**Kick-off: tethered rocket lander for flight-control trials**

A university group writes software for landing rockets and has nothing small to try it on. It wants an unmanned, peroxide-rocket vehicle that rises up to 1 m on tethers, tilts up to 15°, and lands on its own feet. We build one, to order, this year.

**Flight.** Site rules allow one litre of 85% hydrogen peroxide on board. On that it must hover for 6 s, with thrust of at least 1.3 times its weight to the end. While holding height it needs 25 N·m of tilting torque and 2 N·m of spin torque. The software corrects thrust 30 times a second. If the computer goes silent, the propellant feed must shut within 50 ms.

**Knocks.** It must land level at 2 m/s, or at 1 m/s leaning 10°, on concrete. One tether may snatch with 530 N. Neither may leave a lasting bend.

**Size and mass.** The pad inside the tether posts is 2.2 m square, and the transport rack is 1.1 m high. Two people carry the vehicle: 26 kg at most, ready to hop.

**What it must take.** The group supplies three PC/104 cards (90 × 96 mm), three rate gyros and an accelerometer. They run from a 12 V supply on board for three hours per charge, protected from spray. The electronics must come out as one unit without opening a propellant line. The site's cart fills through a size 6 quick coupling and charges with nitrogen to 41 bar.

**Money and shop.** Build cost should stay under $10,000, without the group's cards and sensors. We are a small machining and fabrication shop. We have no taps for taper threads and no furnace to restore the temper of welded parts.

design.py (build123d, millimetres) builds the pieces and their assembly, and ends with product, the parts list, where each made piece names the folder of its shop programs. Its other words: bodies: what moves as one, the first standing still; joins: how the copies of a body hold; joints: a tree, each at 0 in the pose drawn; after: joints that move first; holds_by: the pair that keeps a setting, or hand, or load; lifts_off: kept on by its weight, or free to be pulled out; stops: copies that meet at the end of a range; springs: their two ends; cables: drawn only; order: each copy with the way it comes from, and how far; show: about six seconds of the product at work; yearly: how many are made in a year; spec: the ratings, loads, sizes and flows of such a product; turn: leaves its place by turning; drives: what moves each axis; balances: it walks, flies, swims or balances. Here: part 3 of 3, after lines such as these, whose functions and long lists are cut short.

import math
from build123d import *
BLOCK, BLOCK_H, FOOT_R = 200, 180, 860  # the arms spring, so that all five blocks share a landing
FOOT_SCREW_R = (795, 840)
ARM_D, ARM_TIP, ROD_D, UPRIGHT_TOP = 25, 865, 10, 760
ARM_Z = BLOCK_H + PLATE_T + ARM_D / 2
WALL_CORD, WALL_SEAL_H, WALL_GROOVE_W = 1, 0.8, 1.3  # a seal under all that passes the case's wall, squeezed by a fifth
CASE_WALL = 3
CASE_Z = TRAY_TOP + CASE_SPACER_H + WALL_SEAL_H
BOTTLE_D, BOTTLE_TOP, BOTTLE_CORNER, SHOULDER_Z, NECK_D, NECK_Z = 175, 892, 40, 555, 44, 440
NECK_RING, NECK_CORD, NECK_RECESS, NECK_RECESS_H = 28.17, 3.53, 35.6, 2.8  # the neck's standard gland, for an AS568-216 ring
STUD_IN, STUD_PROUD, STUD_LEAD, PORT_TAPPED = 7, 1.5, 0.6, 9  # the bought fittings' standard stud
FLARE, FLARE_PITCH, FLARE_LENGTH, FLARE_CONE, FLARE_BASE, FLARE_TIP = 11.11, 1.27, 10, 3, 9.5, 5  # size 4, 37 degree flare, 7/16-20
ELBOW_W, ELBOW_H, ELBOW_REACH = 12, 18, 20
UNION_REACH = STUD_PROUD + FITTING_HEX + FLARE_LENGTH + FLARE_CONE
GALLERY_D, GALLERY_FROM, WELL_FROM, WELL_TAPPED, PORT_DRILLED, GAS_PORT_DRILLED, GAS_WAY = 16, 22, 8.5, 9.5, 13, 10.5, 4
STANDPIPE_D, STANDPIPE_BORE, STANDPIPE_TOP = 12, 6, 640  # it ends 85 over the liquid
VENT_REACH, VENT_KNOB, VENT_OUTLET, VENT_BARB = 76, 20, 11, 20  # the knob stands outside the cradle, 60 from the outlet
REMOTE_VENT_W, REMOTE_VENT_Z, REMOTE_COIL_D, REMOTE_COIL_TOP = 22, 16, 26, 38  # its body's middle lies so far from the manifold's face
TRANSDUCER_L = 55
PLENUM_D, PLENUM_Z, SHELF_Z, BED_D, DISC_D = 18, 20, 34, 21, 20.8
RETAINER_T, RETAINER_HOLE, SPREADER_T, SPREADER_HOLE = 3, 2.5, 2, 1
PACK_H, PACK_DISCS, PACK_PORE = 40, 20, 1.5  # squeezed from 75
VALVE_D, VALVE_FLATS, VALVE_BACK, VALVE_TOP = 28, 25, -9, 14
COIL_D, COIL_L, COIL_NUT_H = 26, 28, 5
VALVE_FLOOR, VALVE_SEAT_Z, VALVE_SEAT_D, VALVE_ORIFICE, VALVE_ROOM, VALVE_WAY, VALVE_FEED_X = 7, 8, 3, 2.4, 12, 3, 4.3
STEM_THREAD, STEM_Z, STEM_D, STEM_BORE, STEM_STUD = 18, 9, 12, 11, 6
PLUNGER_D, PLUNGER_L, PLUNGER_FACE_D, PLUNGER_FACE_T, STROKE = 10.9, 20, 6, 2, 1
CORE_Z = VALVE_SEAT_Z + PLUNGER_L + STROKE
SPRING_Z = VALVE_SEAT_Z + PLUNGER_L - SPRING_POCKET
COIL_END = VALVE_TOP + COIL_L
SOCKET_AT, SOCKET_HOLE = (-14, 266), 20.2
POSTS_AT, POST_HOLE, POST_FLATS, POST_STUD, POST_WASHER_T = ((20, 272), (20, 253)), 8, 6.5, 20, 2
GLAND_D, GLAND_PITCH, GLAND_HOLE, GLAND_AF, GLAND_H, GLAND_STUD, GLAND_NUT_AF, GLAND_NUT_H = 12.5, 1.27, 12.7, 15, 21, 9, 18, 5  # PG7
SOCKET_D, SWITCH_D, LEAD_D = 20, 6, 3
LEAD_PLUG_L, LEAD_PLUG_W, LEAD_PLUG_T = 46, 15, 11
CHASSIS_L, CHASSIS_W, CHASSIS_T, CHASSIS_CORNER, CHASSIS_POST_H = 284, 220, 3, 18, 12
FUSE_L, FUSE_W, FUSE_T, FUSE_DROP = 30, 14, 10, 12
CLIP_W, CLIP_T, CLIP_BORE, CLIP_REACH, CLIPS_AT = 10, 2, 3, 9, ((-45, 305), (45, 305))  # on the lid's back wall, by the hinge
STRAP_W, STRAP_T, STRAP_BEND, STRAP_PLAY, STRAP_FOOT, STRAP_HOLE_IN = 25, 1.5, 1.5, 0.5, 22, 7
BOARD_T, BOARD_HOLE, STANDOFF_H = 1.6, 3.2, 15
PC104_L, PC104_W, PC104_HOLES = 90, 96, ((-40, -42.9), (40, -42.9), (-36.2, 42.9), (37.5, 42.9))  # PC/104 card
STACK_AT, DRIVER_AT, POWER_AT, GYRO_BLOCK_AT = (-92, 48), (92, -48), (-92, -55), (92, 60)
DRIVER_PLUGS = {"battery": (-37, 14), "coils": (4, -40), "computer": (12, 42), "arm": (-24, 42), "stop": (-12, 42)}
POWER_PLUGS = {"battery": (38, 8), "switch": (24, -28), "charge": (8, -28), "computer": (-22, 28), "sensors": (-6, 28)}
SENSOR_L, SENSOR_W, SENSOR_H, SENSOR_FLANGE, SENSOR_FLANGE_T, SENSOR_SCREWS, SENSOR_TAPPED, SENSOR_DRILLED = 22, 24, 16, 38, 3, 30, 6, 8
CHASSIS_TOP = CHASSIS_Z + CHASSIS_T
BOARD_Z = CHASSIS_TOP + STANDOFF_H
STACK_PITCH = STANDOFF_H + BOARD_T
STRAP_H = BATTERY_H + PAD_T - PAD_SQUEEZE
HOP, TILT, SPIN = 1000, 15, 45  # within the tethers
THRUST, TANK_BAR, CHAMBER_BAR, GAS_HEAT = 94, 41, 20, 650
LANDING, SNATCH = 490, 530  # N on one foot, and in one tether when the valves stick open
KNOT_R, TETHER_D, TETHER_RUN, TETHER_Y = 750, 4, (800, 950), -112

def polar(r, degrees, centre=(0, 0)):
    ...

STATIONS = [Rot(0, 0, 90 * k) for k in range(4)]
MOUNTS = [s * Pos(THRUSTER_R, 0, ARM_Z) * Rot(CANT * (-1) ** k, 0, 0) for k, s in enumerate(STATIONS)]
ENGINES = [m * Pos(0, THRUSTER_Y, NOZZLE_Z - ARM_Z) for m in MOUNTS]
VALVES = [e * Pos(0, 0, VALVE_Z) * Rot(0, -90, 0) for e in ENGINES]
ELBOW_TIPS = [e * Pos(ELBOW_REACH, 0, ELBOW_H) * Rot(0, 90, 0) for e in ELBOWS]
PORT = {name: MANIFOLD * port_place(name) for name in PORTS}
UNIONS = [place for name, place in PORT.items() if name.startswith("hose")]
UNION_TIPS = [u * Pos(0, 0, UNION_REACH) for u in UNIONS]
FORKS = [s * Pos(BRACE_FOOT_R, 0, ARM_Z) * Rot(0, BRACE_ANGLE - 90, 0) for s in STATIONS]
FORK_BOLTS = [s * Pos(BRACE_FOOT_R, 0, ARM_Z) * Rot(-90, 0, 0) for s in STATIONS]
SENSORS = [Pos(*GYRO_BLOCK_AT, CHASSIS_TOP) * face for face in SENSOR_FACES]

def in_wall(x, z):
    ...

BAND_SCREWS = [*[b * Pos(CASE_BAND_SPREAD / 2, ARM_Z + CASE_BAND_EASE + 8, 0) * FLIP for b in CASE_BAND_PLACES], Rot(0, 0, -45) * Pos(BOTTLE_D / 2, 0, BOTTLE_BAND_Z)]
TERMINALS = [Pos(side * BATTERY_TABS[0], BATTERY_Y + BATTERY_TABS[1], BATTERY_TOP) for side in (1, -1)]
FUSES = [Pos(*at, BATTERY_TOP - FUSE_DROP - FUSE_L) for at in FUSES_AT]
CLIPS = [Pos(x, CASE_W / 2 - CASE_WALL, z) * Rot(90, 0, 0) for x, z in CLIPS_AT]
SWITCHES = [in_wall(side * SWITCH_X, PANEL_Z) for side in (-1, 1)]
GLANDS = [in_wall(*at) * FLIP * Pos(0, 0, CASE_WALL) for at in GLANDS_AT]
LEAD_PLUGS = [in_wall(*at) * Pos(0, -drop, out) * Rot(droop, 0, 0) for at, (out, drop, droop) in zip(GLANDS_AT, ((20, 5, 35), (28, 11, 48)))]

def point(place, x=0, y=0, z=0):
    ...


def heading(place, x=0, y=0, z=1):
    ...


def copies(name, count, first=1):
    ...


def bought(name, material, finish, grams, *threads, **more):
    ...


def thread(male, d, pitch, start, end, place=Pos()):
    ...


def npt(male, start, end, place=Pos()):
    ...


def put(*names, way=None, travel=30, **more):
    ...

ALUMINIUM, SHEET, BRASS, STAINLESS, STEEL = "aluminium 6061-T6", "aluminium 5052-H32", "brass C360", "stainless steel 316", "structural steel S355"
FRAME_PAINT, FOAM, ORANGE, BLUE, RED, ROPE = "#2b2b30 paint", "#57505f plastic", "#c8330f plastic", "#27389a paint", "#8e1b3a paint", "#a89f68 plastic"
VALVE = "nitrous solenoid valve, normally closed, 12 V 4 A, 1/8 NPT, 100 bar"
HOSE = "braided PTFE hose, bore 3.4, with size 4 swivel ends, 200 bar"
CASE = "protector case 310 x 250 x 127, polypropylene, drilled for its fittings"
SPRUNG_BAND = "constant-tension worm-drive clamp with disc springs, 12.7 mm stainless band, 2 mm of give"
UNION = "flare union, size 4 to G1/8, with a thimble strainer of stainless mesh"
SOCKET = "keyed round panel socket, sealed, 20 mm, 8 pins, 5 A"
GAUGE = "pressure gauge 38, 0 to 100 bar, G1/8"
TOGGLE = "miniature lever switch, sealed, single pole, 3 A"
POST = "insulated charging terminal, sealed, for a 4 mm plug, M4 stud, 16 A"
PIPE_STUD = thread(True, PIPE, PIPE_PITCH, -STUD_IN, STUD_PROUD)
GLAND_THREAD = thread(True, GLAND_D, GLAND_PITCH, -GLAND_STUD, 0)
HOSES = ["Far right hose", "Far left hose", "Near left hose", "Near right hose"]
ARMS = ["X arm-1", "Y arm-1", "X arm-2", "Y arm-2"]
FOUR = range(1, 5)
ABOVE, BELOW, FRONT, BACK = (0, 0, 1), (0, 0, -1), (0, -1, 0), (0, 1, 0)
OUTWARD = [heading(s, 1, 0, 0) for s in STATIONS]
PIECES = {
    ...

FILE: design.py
    "Sprung screw": bought(SPRUNG_BAND, "stainless steel 304", "stainless steel", 10),
    "Foot tie": bought("nylon cable ties 7.6 x 400, 540 N, two linked", "PA6", "white plastic", 12, flexible=True),
    "Tether": bought("braided nylon rope, 4 mm", "fabric", ROPE, 1.5),
    "Arm plug": bought("ribbed end plug for tube 25 x 3", "LDPE", "black plastic", 2),
    "Upright plug": bought("ribbed end plug for tube 10 x 2", "LDPE", "black plastic", 0.5),
    "Neck O-ring": {"bought": f"ORING {NECK_RING}x{NECK_CORD}", "material": "rubber FKM"},
    "Filter": bought(UNION, STAINLESS, "stainless steel", 0.4),
    "Gauge": bought(GAUGE, STAINLESS, "chrome", 50, PIPE_STUD),
    "Gauge dial": bought(GAUGE, "aluminium", "#7f9db5 paint", 3),
    "Fill coupling": bought("self-sealing quick coupling, size 6, G1/8, 200 bar", STAINLESS, BLUE, 65, PIPE_STUD),
    "Burst disc": bought("burst disc plug 62 bar, G1/8", STAINLESS, "stainless steel", 20, PIPE_STUD),
    "Vent valve": bought("needle bleed valve G1/8 with long stem and outlet barb, 200 bar", STAINLESS, "stainless steel", 48, PIPE_STUD),
    "Remote vent": bought("solenoid valve, normally open, 12 V 0.8 A, orifice 1.2 mm, G1/8 stud, sealed coil plug, 100 bar", STAINLESS, "stainless steel", 180, PIPE_STUD),
    "Transducer": bought("pressure transducer 0 to 70 bar, 5 V, G1/8", STAINLESS, "stainless steel", 55, PIPE_STUD),
    "Union": bought(UNION, ALUMINIUM, BLUE, 6, PIPE_STUD, thread(True, FLARE, FLARE_PITCH, UNION_REACH - FLARE_CONE - FLARE_LENGTH, UNION_REACH - FLARE_CONE)),
    "Elbow": bought("flare elbow, size 4 to 1/8 NPT", ALUMINIUM, BLUE, 13, npt(True, -STUD_IN, 0),
                    thread(True, FLARE, FLARE_PITCH, ELBOW_REACH - FLARE_CONE - FLARE_LENGTH, ELBOW_REACH - FLARE_CONE, Pos(0, 0, ELBOW_H) * Rot(0, 90, 0))),
    "Hose end": bought(HOSE, ALUMINIUM, RED, 7, thread(False, FLARE, FLARE_PITCH, -11, -FLARE_CONE)),
    **{name: bought(HOSE, "PTFE", "#85878a paint", 35, flexible=True) for name in HOSES},
    "Catalyst pack": bought(f"silver-plated nickel foam, {PACK_DISCS} discs of {BED_D}", "nickel", "silver", 25),
    "Hot seal": bought("flat sealing ring DIN 7603 24 x 29 x 2, copper, for M24", "copper, annealed", "copper", 3.6),
    "Cap ring": bought("flat sealing ring DIN 7603 10 x 14 x 1.5, copper, for G1/8", "copper, annealed", "copper", 1),
    "Port ring": bought("flat sealing ring DIN 7603 10 x 14 x 1.5, soft aluminium, for G1/8", "aluminium 1050-H14", "aluminium", 0.3),
    "Valve base": bought(VALVE, STAINLESS, "stainless steel", 70, thread(False, STEM_THREAD, 1, VALVE_TOP, STEM_Z),
                         *[npt(False, VALVE_FLATS / 2, VALVE_FLATS / 2 - STUD_IN, Rot(0, turn, 0)) for turn in (90, -90)]),
    "Valve stem": bought(VALVE, "stainless steel 304", "stainless steel", 9, thread(True, STEM_THREAD, 1, STEM_Z, VALVE_TOP)),
    "Valve core": bought(VALVE, "stainless steel 430", "stainless steel", 12, thread(True, STEM_STUD, 1, COIL_END, COIL_END + COIL_NUT_H + 1)),
    "Stem O-ring": bought(VALVE, "rubber FKM", "black rubber", 0.2),
    "Valve plunger": bought(VALVE, "stainless steel 430", "stainless steel", 12),
    "Plunger face": bought(VALVE, "PTFE", "white plastic", 0.1),
    "Valve spring": bought(VALVE, "stainless spring steel 301", "stainless steel", 0.2),
    "Flux washer": bought(VALVE, "steel DC01", "zinc steel", 5),
    "Valve coil": bought(VALVE, "copper", "copper", 46),
    "Coil cover": bought(VALVE, "steel DC01", "chrome", 22),
    "Coil nut": bought(VALVE, "stainless steel 304", "stainless steel", 3, thread(False, STEM_STUD, 1, COIL_END, COIL_END + COIL_NUT_H)),

    "Case base": bought(CASE, "PP", ORANGE, 700),
    "Case lid": bought(CASE, "PP", ORANGE, 620),
    "Case seal": bought(CASE, "rubber EPDM", "black rubber", 6),
    "Latch": bought(CASE, "ABS", ORANGE, 15),
    "Case pin": bought(CASE, "stainless steel 304", "stainless steel", 3),
    "Switch": bought(TOGGLE, "brass", "nickel", 5, thread(True, SWITCH_D, 0.75, -CASE_WALL, 9 - CASE_WALL)),
    "Switch nut": bought("panel nut M6 x 0.75, 8 across flats", "brass", "nickel", 0.5, thread(False, SWITCH_D, 0.75, 0, 2)),
    "Valve socket": bought(SOCKET, "zinc", "#3c3d33 paint", 20, thread(True, SOCKET_D, 1, -CASE_WALL, 13 - CASE_WALL)),
    "Socket nut": bought("panel nut M20 x 1", "brass", "nickel", 2.4, thread(False, SOCKET_D, 1, 0, 2)),
    "Valve plug": bought("keyed round cable plug, 20 mm, 8 contacts, 5 A", "zinc", "#3c3d33 paint", 42, thread(False, SOCKET_D, 1, 4.5, 12)),
    "Charge post": bought(POST, "brass", "#a01c22 plastic", 9, thread(True, 4, 0.7, -POST_STUD, -CASE_WALL)),
    "Post washer": bought("insulating washer 4.3 x 12 x 2", "PA6", "#a01c22 plastic", 0.2),
    "Post nut": {"bought": "ISO4032 M4"},
    **{f"{name} O-ring": {"bought": f"ORING {d}x{WALL_CORD}", "material": "rubber EPDM"} for name, d in (("Switch", SWITCH_D), ("Socket", SOCKET_D), ("Post", POST_HOLE))},
    "Gland": bought("nylon gland PG7 with a long stud, for leads of 3 to 6.5, IP68", "PA6", "black plastic", 4, GLAND_THREAD),
    "Breather": bought("membrane breather PG7, IP67", "PA6", "black plastic", 2, GLAND_THREAD),
    "Gland ring": bought("flat rubber ring for PG7, 12.5 x 15 x 1", "rubber EPDM", "black rubber", 0.1),
    "Gland nut": bought("nylon locknut PG7", "PA6", "black plastic", 0.9, thread(False, GLAND_D, GLAND_PITCH, 0, GLAND_NUT_H)),
    "Floor seal": bought("flat rubber ring 4 x 8 x 1", "rubber EPDM", "black rubber", 0.05),
    "Wall seal": bought("flat rubber ring 4 x 8 x 1", "rubber EPDM", "black rubber", 0.05),
    "Case spacer": bought("round spacer M4 x 8, bore 4.3, outside 8, nylon", "PA6", "white plastic", 0.3),
    "Lead clip": bought("nylon cable clip for a 3 mm lead, 10 wide, for an M4 screw", "PA6", "black plastic", 0.5),
    "Terminal boot": bought("fully insulated push-on flag terminal 6.3 x 0.8", "PA6", "#d8b820 plastic", 1.2),
    **{f"{name} fuse": bought(f"in-line holder with a mini blade fuse of {amps} A", "PVC", "black plastic", 8) for name, amps in (("Coil", 25), ("Logic", 7.5))},
    "Lead plug": bought("keyed in-line plug and socket, sealed, 3 poles, nylon, IP67", "PA6", "white plastic", 8),
    "Battery": bought("sealed lead-acid battery 12 V 7 Ah, 151 x 65 x 94", "ABS", "dark grey plastic", 2500),
    "Processor card": bought("PC/104 processor card, 5 V 1.5 A, with digital outputs", "FR4", "green plastic", 130),
    "Analogue card": bought("PC/104 analogue input card, 16 channels, 5 V", "FR4", "green plastic", 85),
    "Radio card": bought("PC/104 wireless network card with its own aerial, 5 V", "FR4", "green plastic", 120),
    "Rate gyro": bought("rate gyro, 100 deg/s, 5 V, flanged", "aluminium", "black paint", 40),
    "Accelerometer": bought("three-axis accelerometer, 4 g, 5 V, flanged", "aluminium", "#b89a3c paint", 40),

    "Standoff": bought("PC/104 stacking spacer, M3, 15 high", "brass", "brass", 3.3, thread(True, 3, 0.5, 0, -6), thread(False, 3, 0.5, STANDOFF_H, STANDOFF_H - 6)),
    "Chassis post": bought("brass spacer, tapped through M4, 12 high", "brass", "brass", 3.3, thread(False, 4, 0.7, 0, CHASSIS_POST_H)),
    "Arm screw": {"bought": "ISO7380 M5x35", "finish": "stainless steel"},
    "Arm nut": {"bought": "CLINCH M5"},
    "Fork screw": {"bought": "ISO7380 M5x40", "finish": "blackened steel"},
    "Fork nut": {"bought": "ISO7040 M5", "finish": "blackened steel"},
    "Foot screw": {"bought": "ISO7380 M5x35", "finish": "blackened steel"},
    "Foot nut": {"bought": "ISO7040 M5"},
    "Bracket screw": {"bought": "ISO7380 M5x40", "finish": "stainless steel"},
    "Bracket washer": {"bought": "ISO7089 M5", "finish": "stainless steel"},
    "Bracket nut": {"bought": "ISO7040 M5", "finish": "stainless steel"},
    # The screws of arms and deck, and all screws and spacers in the case, are set with thread locker, which isn't drawn
    "Deck screw": {"bought": "ISO7380 M6x16", "finish": "stainless steel"},
    "Deck washer": bought("large or penny washer M6, 30 x 1.5, zinc steel", "steel", "zinc steel", 8),
    "Case screw": {"bought": "ISO7380 M4x18", "finish": "stainless steel"},
    "Floor screw": {"bought": "ISO7380 M4x10", "finish": "stainless steel"},
    "Wall screw": {"bought": "ISO7380 M4x10", "finish": "stainless steel"},
    "Wall nut": {"bought": "ISO4032 M4"},
    "Chassis screw": {"bought": "ISO4762 M4x8"},
    "Strap screw": {"bought": "ISO7380 M4x6"},
    "Block screw": {"bought": "ISO4762 M4x10"},
    "Board screw": {"bought": "ISO4762 M3x6"},
    "Sensor screw": {"bought": "ISO4762 M3x8"},
}

JOINS = [
    *[[cap, "Hub-1", "weld"] for cap in copies("Hub cap", 2)],  # hub and cradle are TIG welded in jigs; the hub's top and bottom are dressed flat
    *[[a, b, "weld"] for k in FOUR for a, b in (
        (f"Arm socket-{k}", "Hub-1"), (f"Spoke-{k}", "Seat-1"), (f"Upright-{k}", f"Spoke-{k}"),
        (f"Brace-{k}", f"Spoke-{k}"), (f"Brace-{k}", f"Upright-{k}"), (f"Fork-{k}", f"Brace-{k}"))],
    *[[nut, "Centre plate-1", "press"] for nut in copies("Arm nut", 4)],
    *[[f"{name} plug-{k}", tube, "press"] for k, arm in enumerate(ARMS, 1) for name, tube in (("Arm", arm), ("Upright", f"Upright-{k}"))],  # their ribs are 0.5 over the bore before they bend
    *[[foam, plate, "glue"] for foam, plate in (("Centre block-1", "Centre plate-1"), ("Lower cushion-1", "Tray-1"), ("Upper cushion-1", "Deck-1"))],  # contact adhesive
    *[[f"Foot tie-{k}", f"Foot-{k}", "tie"] for k in FOUR],  # the loop takes in the foot plate too
    *[[f"Chamber band-{2 * k - j}", f"{other}-{k}", "clamp"] for k in FOUR for j in (0, 1) for other in ("Chamber", "Bracket")],
    *[["Bottle band-1", other, "clamp"] for other in ["Bottle-1", *copies("Upright", 4)]],
    *[[f"Case band-{k}", other, "tie"] for k in (1, 2) for other in (f"X arm-{k}", f"Spoke-{2 * k - 1}")],  # straps wound round arm and spoke; they don't hold the case
    ["Bumper tape-1", "Bottle-1", "glue"], ["Bumper tape-1", "Bumper-1", "glue"],
    ["Gauge dial-1", "Gauge-1", "press"],  # dial, pointer and window come fitted in the gauge
    *[[f"Catalyst pack-{k}", f"Chamber-{k}", "press"] for k in FOUR],  # crushed into the bore on a press, then shut in by the cap
    *[[f"{name}-1", f"Hose end-{k + j}", "crimp"] for k, name in enumerate(HOSES, 1) for j in (0, 4)],
    ["Battery pad-1", "Battery strap-1", "glue"],
    *[[boot, "Battery-1", "press"] for boot in copies("Terminal boot", 2)],
    *[[f"{name} fuse-1", "Battery-1", "glue"] for name in ("Coil", "Logic")],  # by double-sided tape
]


def thruster_steps(k):
    """One thruster, built on the bench from the nozzle up."""
    up, valve = heading(ENGINES[k - 1]), ("Valve base", "Stem O-ring", "Valve plunger", "Plunger face", "Valve spring", "Valve stem", "Valve core",
                                          "Flux washer", "Valve coil", "Coil cover", "Coil nut")
    return [put(f"Chamber-{k}"),
            *[put(f"{name}-{k}", way=up, travel=90) for name in ("Retaining plate", "Catalyst pack", "Spreading plate", "Hot seal", "Cap")],
            put(f"Cap ring-{k}", way=up), put(f"Jet nipple-{k}", way=up), put(f"Jet-{k}", way=up),
            put([f"{name}-{k}" for name in valve], way=up), put(f"Elbow-{k}", way=up)]


CROSS_STEPS = [
    put("Hub-1"), put("Hub cap-1", way=BELOW), put("Hub cap-2", way=ABOVE), *[put(f"Arm socket-{k}", way=OUTWARD[k - 1]) for k in FOUR],
    *[put(arm, way=out, travel=90) for arm, out in zip(ARMS, OUTWARD)], *[put(f"Arm plug-{k}", way=OUTWARD[k - 1]) for k in FOUR],
    {"group": "centre plate", "steps": [put("Centre plate-1"), put(copies("Arm nut", 4), way=BELOW)]}, put("@centre plate", way=BELOW),
    put("Tray-1", way=ABOVE), put(copies("Arm screw", 4), way=ABOVE, travel=45),
    put("Lower cushion-1", way=ABOVE), put(copies("Case spacer", 4), way=ABOVE), put(copies("Floor seal", 4), way=ABOVE),
]
TANK_STEPS = [
    put("Manifold-1"), put("Standpipe-1", way=ABOVE, travel=90), put("Neck O-ring-1", way=ABOVE, travel=220), put("Bottle-1", way=ABOVE, travel=220),
    *[put(f"Port ring-{k}", way=heading(place)) for k, place in enumerate(PORT.values(), 1)],
    put("Gauge-1", "Gauge dial-1", way=heading(PORT["gauge"])),
    *[put(f"Union-{k}", f"Filter-{k}", way=heading(UNIONS[k - 1])) for k in FOUR],
    *[put(name, way=heading(PORT[port])) for name, port in (("Burst disc-1", "burst disc"), ("Vent valve-1", "vent"), ("Remote vent-1", "remote vent"), ("Transducer-1", "transducer"), ("Fill coupling-1", "fill"))],
]
CRADLE_STEPS = [
    put("Seat-1"), *[put(f"Spoke-{k}", way=OUTWARD[k - 1]) for k in FOUR], put(copies("Upright", 4), way=ABOVE),
    *[put(f"Brace-{k}", way=OUTWARD[k - 1]) for k in FOUR], *[put(f"Fork-{k}", way=heading(place, 0, 0, -1)) for k, place in enumerate(FORKS, 1)],
    put(copies("Upright plug", 4), way=ABOVE),
    {"group": "tank", "steps": TANK_STEPS}, put("@tank", way=ABOVE, travel=420),
    *[put(name, way=BELOW, travel=200) for name in ("Deck-1", "Deck washer-1", "Deck screw-1", "Upper cushion-1")],
    put("Bottle band-1", in_place="wound"), put("Band screw-3", way=heading(BAND_SCREWS[2], 1, 0, 0)),
    put("Bumper-1", way=ABOVE, travel=60), put("Bumper tape-1", in_place="wound"),
]
GYRO_STEPS = [put("Gyro block-1")] + [
    put(names, way=heading(place)) for k, (name, place) in enumerate(zip([*copies("Rate gyro", 3), "Accelerometer-1"], SENSORS))
    for names in (name, copies("Sensor screw", 2, 2 * k + 1))]
CHASSIS_STEPS = [
    put("Chassis-1"), {"group": "gyros", "steps": GYRO_STEPS}, put("@gyros", way=ABOVE), put(copies("Block screw", 2), way=BELOW),
    put(copies("Standoff", 12), way=ABOVE), put("Processor card-1", "Driver board-1", "Power board-1", way=ABOVE),
    put(copies("Standoff", 4, 13), way=ABOVE), put("Analogue card-1", way=ABOVE), put(copies("Standoff", 4, 17), way=ABOVE), put("Radio card-1", way=ABOVE),
    put(copies("Board screw", 12), way=ABOVE), put(copies("Chassis post", 4), way=BELOW), put(copies("Chassis screw", 4), way=ABOVE),
]
BATTERY_STEPS = [
    put("Battery-1", way=ABOVE, travel=70),
    {"group": "strap", "steps": [put("Battery strap-1"), put("Battery pad-1", way=BELOW, travel=110)]},
    put("@strap", way=ABOVE, travel=110), put(copies("Strap screw", 2), way=ABOVE),
    put(copies("Terminal boot", 2), way=ABOVE), put("Coil fuse-1", "Logic fuse-1", way=ABOVE, travel=50),
]
FROM_BASE, FROM_LID = [[0, 19, 0], [0, 0, 100]], [[0, 25, 0], [0, 0, -60]]
CASE_STEPS = [
    put("Case base-1"), put(copies("Chassis post", 4, 5), way=ABOVE, travel=80), put(copies("Floor seal", 4, 5), way=BELOW), put(copies("Floor screw", 4), way=BELOW),
    {"group": "chassis", "steps": CHASSIS_STEPS}, put("@chassis", way=ABOVE, travel=90), put(copies("Chassis screw", 4, 5), way=ABOVE, travel=110),
    put("Wall seal-1", way=FRONT), put("Wall screw-1", way=FRONT), put("Wall nut-1", path=[[0, 8, 0], [0, 0, 100]]),
    put(copies("Gland ring", 2), path=[[0, 3, 0], [0, 0, 100]]), put(copies("Gland", 2), path=[[0, 10, 0], [0, 0, 100]]), put(copies("Gland nut", 2), way=FRONT),
    put("Socket O-ring-1", path=FROM_BASE), put("Valve socket-1", path=FROM_BASE), put("Socket nut-1", way=FRONT),
    put(copies("Post O-ring", 2), way=FRONT), put(copies("Charge post", 2), way=FRONT), put(copies("Post washer", 2), path=FROM_BASE), put(copies("Post nut", 2), path=FROM_BASE),
    *BATTERY_STEPS, put("Case seal-1", way=ABOVE, travel=60),
    {"group": "lid", "steps": [put("Case lid-1"), put(copies("Switch O-ring", 2), path=FROM_LID), put(copies("Switch", 2), path=FROM_LID),
                               put("Switch panel-1", way=FRONT), put(copies("Switch nut", 2), way=FRONT),
                               put("Gland ring-3", way=BACK), put("Breather-1", way=BACK), put("Gland nut-3", path=[[0, -10, 0], [0, 0, -60]]),
                               put(copies("Wall seal", 2, 2), way=BACK), put(copies("Wall screw", 2, 2), way=BACK),
                               *[put(names, path=[[0, -10, 0], [0, 0, -60]]) for names in (copies("Lead clip", 2), copies("Wall nut", 2, 2))]]},
    put("@lid", way=ABOVE, travel=70), put(copies("Latch", 2), way=FRONT),
    put(copies("Case pin", 2), way=(-1, 0, 0), travel=70), put(copies("Case pin", 2, 3), way=(1, 0, 0), travel=70),
]
ORDER = [
    *CROSS_STEPS,
    {"group": "cradle", "steps": CRADLE_STEPS}, put("@cradle", way=ABOVE, travel=60),
    *[step for k, b in enumerate(FORK_BOLTS, 1) for step in (put(f"Fork screw-{k}", way=heading(b), travel=45), put(f"Fork nut-{k}", way=heading(b, 0, 0, -1)))],
    put(copies("Foot plate", 4), way=BELOW), put(copies("Foot screw", 8), way=ABOVE, travel=40), put(copies("Foot nut", 8), way=BELOW),
    *[step for k, m in enumerate(MOUNTS, 1) for step in (
        put(f"Bracket-{k}", way=heading(m, 0, 1, 0)), put(copies("Bracket screw", 2, 2 * k - 1), way=heading(m, 0, 1, 0), travel=45),
        put(copies("Bracket washer", 2, 2 * k - 1), way=heading(m, 0, -1, 0)), put(copies("Bracket nut", 2, 2 * k - 1), way=heading(m, 0, -1, 0)),
        {"group": f"thruster {k}", "steps": thruster_steps(k)}, put(f"@thruster {k}", way=heading(m, 0, 1, 0), travel=60),
        put(copies("Chamber band", 2, 2 * k - 1), in_place="wound"), put(copies("Sprung screw", 2, 2 * k - 1), way=heading(m, 1, 0.2, 0)))],
    {"group": "case", "steps": CASE_STEPS},
    put("@case", way=(0.7071, 0.7071, 0), travel=700, turn={"at": [0, 0, CASE_Z], "axis": [0, 0, 1], "angle": 45}),
    put(copies("Case screw", 4), way=BELOW),
    put(copies("Case band", 2), in_place="wound"), *[put(f"Band screw-{k}", way=heading(BAND_SCREWS[k - 1], 1, 0, 0)) for k in (1, 2)],
    put("Valve plug-1", way=FRONT), put(copies("Lead plug", 2), way=FRONT),
    *[put(f"Hose end-{k}", way=heading(tip), travel=15) for k, tip in enumerate(UNION_TIPS + ELBOW_TIPS, 1)],
    put([f"{name}-1" for name in HOSES], in_place="threaded"),
    put(copies("Foot", 4), way=BELOW), put(copies("Foot tie", 4), in_place="tied"),
    put("Centre block-1", way=BELOW),
    put(copies("Tether", 4), in_place="tied"),
    put("Propellant-1", in_place="poured"),  # drawn in by vacuum through the fill coupling, and nitrogen after it
]


def cable(d, finish, *way, on_ground=0):
    """A cable through points; the last few may lie on the ground."""
    points = [Vector(p) for p in way]
    steps = [(b - a).normalized() for a, b in zip(points, points[1:])]
    ways = [steps[0], *[(a + b).normalized() for a, b in zip(steps, steps[1:])], steps[-1]]
    return {"d": d, "finish": finish, "through": [["ground" if k >= len(points) - on_ground else "vehicle", [round(v, 2) for v in p], [round(v, 3) for v in w]]
                                                  for k, (p, w) in enumerate(zip(points, ways))]}


def down_to(board, plug, aside=0):
    """The last two points of a lead that comes down into a plug on a board."""
    return [(board[0] + plug[0], board[1] + plug[1] + aside, BOARD_Z + BOARD_T + z) for z in (18, 0)]


def through(place, *heights):
    return [point(place, z=z) for z in heights]


def valve_lead(k, aside, *way):
    plug = in_wall(*SOCKET_AT) * Pos(*aside, 1 - CASE_WALL)
    return cable(3, "dark grey rubber", *through(plug, 37, 50), *way, *[point(VALVES[k], x=-r, z=COIL_END - 7) for r in (COIL_D, COIL_D / 2 - 1.2)])


def tether(k, *ground):
    """A turn and a half round the arm and down to the ground; then on from the foot."""
    r, lies = (ARM_D + TETHER_D) / 2 + 0.5, TETHER_D / 2
    turns = [(KNOT_R - 10 + a / 72, *polar(r, a, (0, ARM_Z))) for a in range(0, 541, 45)]
    fall = [(KNOT_R - 2, -r, ARM_Z - 40), (KNOT_R - 2, -24, 60), (KNOT_R - 4, -50, 8), (KNOT_R, -95, lies), (TETHER_RUN[0] - 15, TETHER_Y, lies), (TETHER_RUN[0], TETHER_Y, lies)]
    away = [*[point(STATIONS[k], TETHER_RUN[1] + x, TETHER_Y, lies) for x in (0, 15)], *[(x, y, lies) for x, y in ground]]
    return [cable(TETHER_D, ROPE, *[point(STATIONS[k], *p) for p in turns + fall], on_ground=len(fall) - 1), cable(TETHER_D, ROPE, *away, on_ground=len(away))]


PLUS, MINUS = [Vector(point(place, z=4)) for place in TERMINALS]
CARD_EDGE = STACK_AT[0] + PC104_L / 2 - 1
PROCESSOR_Z, ANALOGUE_Z = BOARD_Z + BOARD_T + 5, BOARD_Z + STACK_PITCH + BOARD_T + 5
OVER = CHASSIS_TOP + STRAP_H + STRAP_T + 3.2


def to_analogue_card(y):
    return [(20, y, OVER), (-24, y, OVER), (-36, y, OVER - 5), (-39, y, OVER - 22), (-39, y, ANALOGUE_Z + 12), (CARD_EDGE + 3, y, ANALOGUE_Z), (CARD_EDGE, y, ANALOGUE_Z)]


def by_the_hinge(k):
    """From a switch back along the lid to its clip, and down into a loop that pays out as the lid opens."""
    side, eye = 2 * k - 1, [point(CLIPS[k], CLIP_REACH, y, (CLIP_BORE + CLIP_T) / 2) for y in (CLIP_W, -CLIP_W)]
    x = eye[0][0]
    return [*through(SWITCHES[k], -17, -24), (side * 58, -88, 326), (side * 60, -60, OVER - 6), (side * 60, 80, OVER - 6), (x, 106, 330), *eye,
            (x + side * 4, 110, 274), (x + side * 18, 108, 260), (x + side * 30, 106, 274), (x + side * 30, 102, 302)]


# Rails
#   12 V, 16 A at most: battery > 25 A fuse at its terminal > driver board: 20 A fuse > relay > four coils of 4 A > one MOSFET each.
#                       Relay and MOSFETs each drop out when the arming switch or the remote stop opens, or 31 ms after the last of the
#                       computer's heartbeats, which come at 120 Hz. A diode and a 7 W resistor across each coil shut its valve in about 7 ms,
#                       for pulses at 30 Hz.
#   12 V, 1.5 A:        battery > 7.5 A fuse at its terminal > power board: 3 A fuse > main switch > converter. The charging posts reach
#                       the battery by a 3 A fuse.
#   5 V, 3 A:           converter > processor card and its stack (2 A); > analogue card > gyros, accelerometer, transducer (0.2 A).
# Leads; on the driver and power boards each has a plug of its own series or pin count
#   valves 1 to 4:      driver board's coil plug > eight cores > valve socket > valve plug > a twin lead to each coil
#   pulses, heartbeat:  processor card > ribbon > driver board
#   sensors:            one screened lead each > analogue card; the transducer's passes the left in-line plug and gland
#   switches:           arming switch > driver board; main switch > power board; both by way of the lid's hinge
#   remote stop:        ground line > right in-line plug and gland > driver board. Each core has an earthed screen, so a crushed or burnt line
#                       blows the 500 mA fuse and shuts the valves. The crew's button at its far end isn't drawn
#   remote vent:        the crew's own 12 V battery and switch, which aren't drawn > ground line > the valve's coil. Switched off or cut, it opens the valve
# The last entry before the tethers is the PTFE vent line, which leads the gas away behind the case
CABLES = [
    cable(3, "red rubber", PLUS, PLUS + (10, 6, 1), *through(FUSES[0], FUSE_L + 6, FUSE_L, 0, -3), (44, -37, 279), *down_to(DRIVER_AT, DRIVER_PLUGS["battery"], -3.6)),
    cable(3, "black rubber", MINUS, MINUS + (0, -14, 0), (-20, -77, 322), (-12, -77, 290), (8, -74, 270), (32, -72, 264), (39, -54, 264), (39, -30, 270), (42, -22, 282), (52, -26, 283), *down_to(DRIVER_AT, DRIVER_PLUGS["battery"], 3.6)),
    cable(2, "red rubber", PLUS, PLUS + (0, -13, 1), *through(FUSES[1], FUSE_L + 6, FUSE_L, 0, -2), (15, -84, 279), (-4, -87, 279), (-36, -80, 292), (-50, -56, 286), *down_to(POWER_AT, POWER_PLUGS["battery"], -2)),
    cable(2, "black rubber", MINUS, MINUS + (-12, 2, 0), (-50, -46, 312), *down_to(POWER_AT, POWER_PLUGS["battery"], 2)),
    cable(2.5, "grey rubber", *by_the_hinge(0), (-76, 70, 314), (-72, -40, 310), (-68, -78, 296), *down_to(POWER_AT, POWER_PLUGS["switch"])),
    cable(2.5, "grey rubber", *by_the_hinge(1), (66, 70, 314), (62, 14, 304), *down_to(DRIVER_AT, DRIVER_PLUGS["arm"])),
    cable(2, "red rubber", *through(in_wall(*POSTS_AT[0]), -POST_STUD, -POST_STUD - 4), (8, -90, 283), (-50, -92, 288), (-78, -86, 286), *down_to(POWER_AT, POWER_PLUGS["charge"], -1)),
    cable(2, "black rubber", *through(in_wall(*POSTS_AT[1]), -POST_STUD, -POST_STUD - 4), (4, -86, 252), (-32, -78, 260), (-48, -74, 282), (-76, -76, 286), *down_to(POWER_AT, POWER_PLUGS["charge"], 1)),
    cable(3, "red rubber", (STACK_AT[0] - 44, STACK_AT[1] - 15, PROCESSOR_Z), (-139, STACK_AT[1] - 20, PROCESSOR_Z), (-142, 10, 267), (-134, -14, 285), (-118, -25, 285),
          *down_to(POWER_AT, POWER_PLUGS["computer"])),
    cable(2.5, "orange rubber", (CARD_EDGE, 30, ANALOGUE_Z), (CARD_EDGE + 3, 29, ANALOGUE_Z), (-39, 16, 281), (-44, -10, 291), (-86, -24, 289), *down_to(POWER_AT, POWER_PLUGS["sensors"])),
    cable(1, "light grey plastic", (CARD_EDGE, 50, PROCESSOR_Z), (CARD_EDGE + 4, 50, PROCESSOR_Z), (-35, 48, 271), (-35, 40, 328), (-24, 30, OVER), (30, 10, OVER), (90, -4, 310),
          *down_to(DRIVER_AT, DRIVER_PLUGS["computer"])),
    cable(5, "black rubber", *through(in_wall(*SOCKET_AT), -16.5, -21), (2, -80, 267), (40, -82, 278), (80, -89, 291), *down_to(DRIVER_AT, DRIVER_PLUGS["coils"])),
    cable(2.5, "grey rubber", *through(SENSORS[0], SENSOR_H, SENSOR_H + 8), (72, 66, 327), *to_analogue_card(66)),
    cable(2.5, "grey rubber", *through(SENSORS[1], SENSOR_H, SENSOR_H + 3), (139, 62, 271), (130, 70, 310), (70, 72, 337), *to_analogue_card(72)),
    cable(2.5, "grey rubber", *through(SENSORS[2], SENSOR_H, SENSOR_H + 3), (90, 12, 271), (78, 24, 310), (50, 50, 337), *to_analogue_card(54)),
    cable(2.5, "grey rubber", *through(SENSORS[3], SENSOR_H, SENSOR_H + 3), (44, 60, 271), (42, 60, 326), *to_analogue_card(60)),
    cable(LEAD_D, "black rubber", *through(LEAD_PLUGS[0], 4, -3), *through(GLANDS[0], -GLAND_STUD, 0, GLAND_H, GLAND_H + 6), (-39, -70, 249), (-39, -20, 255), (-39, 26, 265), (-41, 37, ANALOGUE_Z - 1), (CARD_EDGE, 40, ANALOGUE_Z)),
    cable(LEAD_D, "black rubber", *through(LEAD_PLUGS[0], LEAD_PLUG_L - 4, LEAD_PLUG_L + 4), (-50, -178, 178), (-90, -140, 166), (-125, -60, 168), (-125, 70, 168), (-70, 160, 176), (20, 178, 250), (70, 186, 340),
          (92, 150, 378), (114, 60, 378), (118, -4, 381), *through(PORT["transducer"], TRANSDUCER_L + 12, TRANSDUCER_L)),
    cable(LEAD_D, "black rubber", *through(LEAD_PLUGS[1], 4, -3), *through(GLANDS[1], -GLAND_STUD, 0, GLAND_H, GLAND_H + 4), (47, -76, 272), (68, -50, 294), (78, -16, 289), *down_to(DRIVER_AT, DRIVER_PLUGS["stop"])),
    cable(LEAD_D, "black rubber", *through(LEAD_PLUGS[1], LEAD_PLUG_L - 4, LEAD_PLUG_L + 6), (60, -205, 150), (120, -150, 110), (200, 60, 60), (420, 330, 2), (870, 470, 2), (1140, 440, 2), on_ground=4),
    cable(LEAD_D, "black rubber", *[point(PORT["remote vent"], x=-26, z=REMOTE_VENT_Z + REMOTE_COIL_D / 2 + out) for out in (0, 12)], (-100, -110, 405), (-165, -180, 372), (-205, -235, 250),
          (-280, -290, 70), (-420, -330, 2), (-870, -470, 2), (-1140, -440, 2), on_ground=4),
    valve_lead(0, (2, 2), (10, -190, 250), (70, -185, 205), (130, -120, 176), (210, -40, 170), (300, 10, 172), (370, 40, 205), (402, 34, 250)),
    valve_lead(1, (2, -2), (4, -192, 240), (50, -180, 185), (120, -110, 170), (128, 40, 168), (60, 190, 168), (-10, 290, 172), (-40, 365, 205), (-36, 402, 250)),
    valve_lead(2, (-2, 2), (-36, -190, 258), (-110, -180, 225), (-195, -160, 208), (-245, -80, 202), (-300, -26, 206), (-370, -26, 222), (-402, -28, 255)),
    valve_lead(3, (-2, -2), (-4, -192, 245), (24, -205, 195), (30, -225, 140), (35, -280, 125), (40, -318, 176), (40, -335, 235), (36, -385, 255)),
    cable(6, "white plastic", *[point(PORT["vent"], y=y, z=VENT_OUTLET) for y in (VENT_BARB - 10, VENT_BARB + 4)], (6, 58, 388), (28, 110, 382), (44, 176, 374), (48, 204, 330), (52, 212, 230), (60, 225, 140)),
    *tether(0, (1060, -42), (1360, -82)),
    *tether(1, (30, 1005), (-80, 1020), (-360, 1060)),
    *tether(2, (-1005, 30), (-1150, -5), (-1300, -5)),
    *tether(3, (-116, -1110), (-148, -1340)),
]
PLUNGERS = {f"plunger {k}": [f"Valve plunger-{k}", f"Plunger face-{k}"] for k in FOUR}


def put_copies(steps):
    return [name for step in steps for name in (put_copies(step["steps"]) if "group" in step else step["put"]) if not name.startswith("@")]


def pulse(*valves):
    return {f"valve {k}": STROKE * (k in valves) for k in FOUR}


product = {
    "name": "Tethered peroxide lander",
    "yearly": 1,
    "pieces": PIECES,
    "bodies": {
        "ground": copies("Tether", 4),  # all that stays down in a hop; the slack of the ropes rises with the vehicle
        "propellant": ["Propellant-1"],
        "vehicle": [n for n in put_copies(ORDER) if n not in (*copies("Tether", 4), "Propellant-1", *sum(PLUNGERS.values(), []))],
        **PLUNGERS,
    },
    "joins": JOINS,
    # In flight the vehicle is a free body, without guide or pivot, which also drifts sideways as it tilts; thrust and tethers hold it.
    "joints": [
        {"name": "lift", "type": "slide", "on": "ground", "moves": "propellant", "at": [0, 0, SHOULDER_Z], "axis": [0, 0, 1], "range": [0, HOP], "lifts_off": True, "holds_by": "load"},
        {"name": "attitude", "type": "ball", "on": "propellant", "moves": "vehicle", "at": [0, 0, SHOULDER_Z], "axis": [0, 0, 1],
         "range": {"tilt": [-TILT, TILT], "lean": [-TILT, TILT], "turn": [-SPIN, SPIN]}, "after": {"lift": HOP / 2}, "holds_by": "load"},
        *[{"name": f"valve {k}", "type": "slide", "on": "vehicle", "moves": f"plunger {k}", "at": point(v, z=VALVE_SEAT_Z), "axis": heading(v), "range": [0, STROKE]} for k, v in enumerate(VALVES, 1)],
    ],
    "stops": [stop for k in FOUR for stop in ({"joint": f"valve {k}", "at": 0, "between": [f"Plunger face-{k}", f"Valve base-{k}"]},
                                              {"joint": f"valve {k}", "at": STROKE, "between": [f"Valve plunger-{k}", f"Valve core-{k}"]})],
    "springs": [{"copy": f"Valve spring-{k}", "from": ["vehicle", point(v, z=CORE_Z)], "to": [f"plunger {k}", point(v, z=SPRING_Z)]} for k, v in enumerate(VALVES, 1)],
    "drives": [{"joint": f"valve {k}", "by": [f"Valve stem-{k}", f"Valve plunger-{k}"], "rated": 40, "peak": 45, "speed": 200} for k in FOUR],
    "balances": True,
    "order": ORDER,
    "show": [
        {"move": pulse(1, 2, 3, 4), "seconds": 0.2},
        {"move": {"lift": 550}, "seconds": 1.3},
        {"move": {"attitude.tilt": 10, **pulse(1, 2, 3)}, "seconds": 0.6},
        {"move": {"attitude.tilt": 0, "attitude.lean": 10, **pulse(2, 3, 4)}, "seconds": 0.8},
        {"move": {"attitude.lean": 0, "attitude.turn": 40, **pulse(2, 4)}, "seconds": 1},
        {"move": {"attitude.turn": 0, **pulse(1, 3)}, "seconds": 0.8},
        {"move": {"lift": 0, **pulse(1, 2, 3, 4)}, "seconds": 1.3},
        {"move": pulse(), "seconds": 0.2},
    ],
    "cables": CABLES,
    "spec": {
        "grams": 20600,  # ready to hop with one litre
        "size": [2 * FOOT_R + BLOCK, 2 * FOOT_R + BLOCK, 980],
        "volts": 12,
        "mates": [["Manifold-1", "G1/8"]],
        "hot": {f"Catalyst pack-{k}": GAS_HEAT for k in FOUR},
        "flows": [{"of": "hydrogen peroxide", "bar": TANK_BAR, "in": [(GALLERY_D + STANDPIPE_D) / 4, 0, NECK_Z], "out": point(e, z=1),
                   "open": {f"valve {k}": STROKE}, "shut": {f"valve {k}": 0}, "bore": SPREADER_HOLE} for k, e in enumerate(ENGINES, 1)],
        "loads": [{"in": "Bottle-1", "bar": TANK_BAR}, {"in": "Manifold-1", "bar": TANK_BAR}, {"in": "Chamber-1", "bar": CHAMBER_BAR},
                  {"on": "X arm-1", "newtons": LANDING, "way": [0, 0, 1], "at": [FOOT_SCREW_R[1], 0, ARM_Z]},
                  {"on": "Y arm-1", "newtons": SNATCH, "way": [0, 0, -1], "at": [0, KNOT_R, ARM_Z]},
                  *[{"on": f"Chamber-{k}", "newtons": THRUST, "way": heading(e), "at": point(e, z=SHELF_Z)} for k, e in enumerate(ENGINES, 1)]],
    },
}
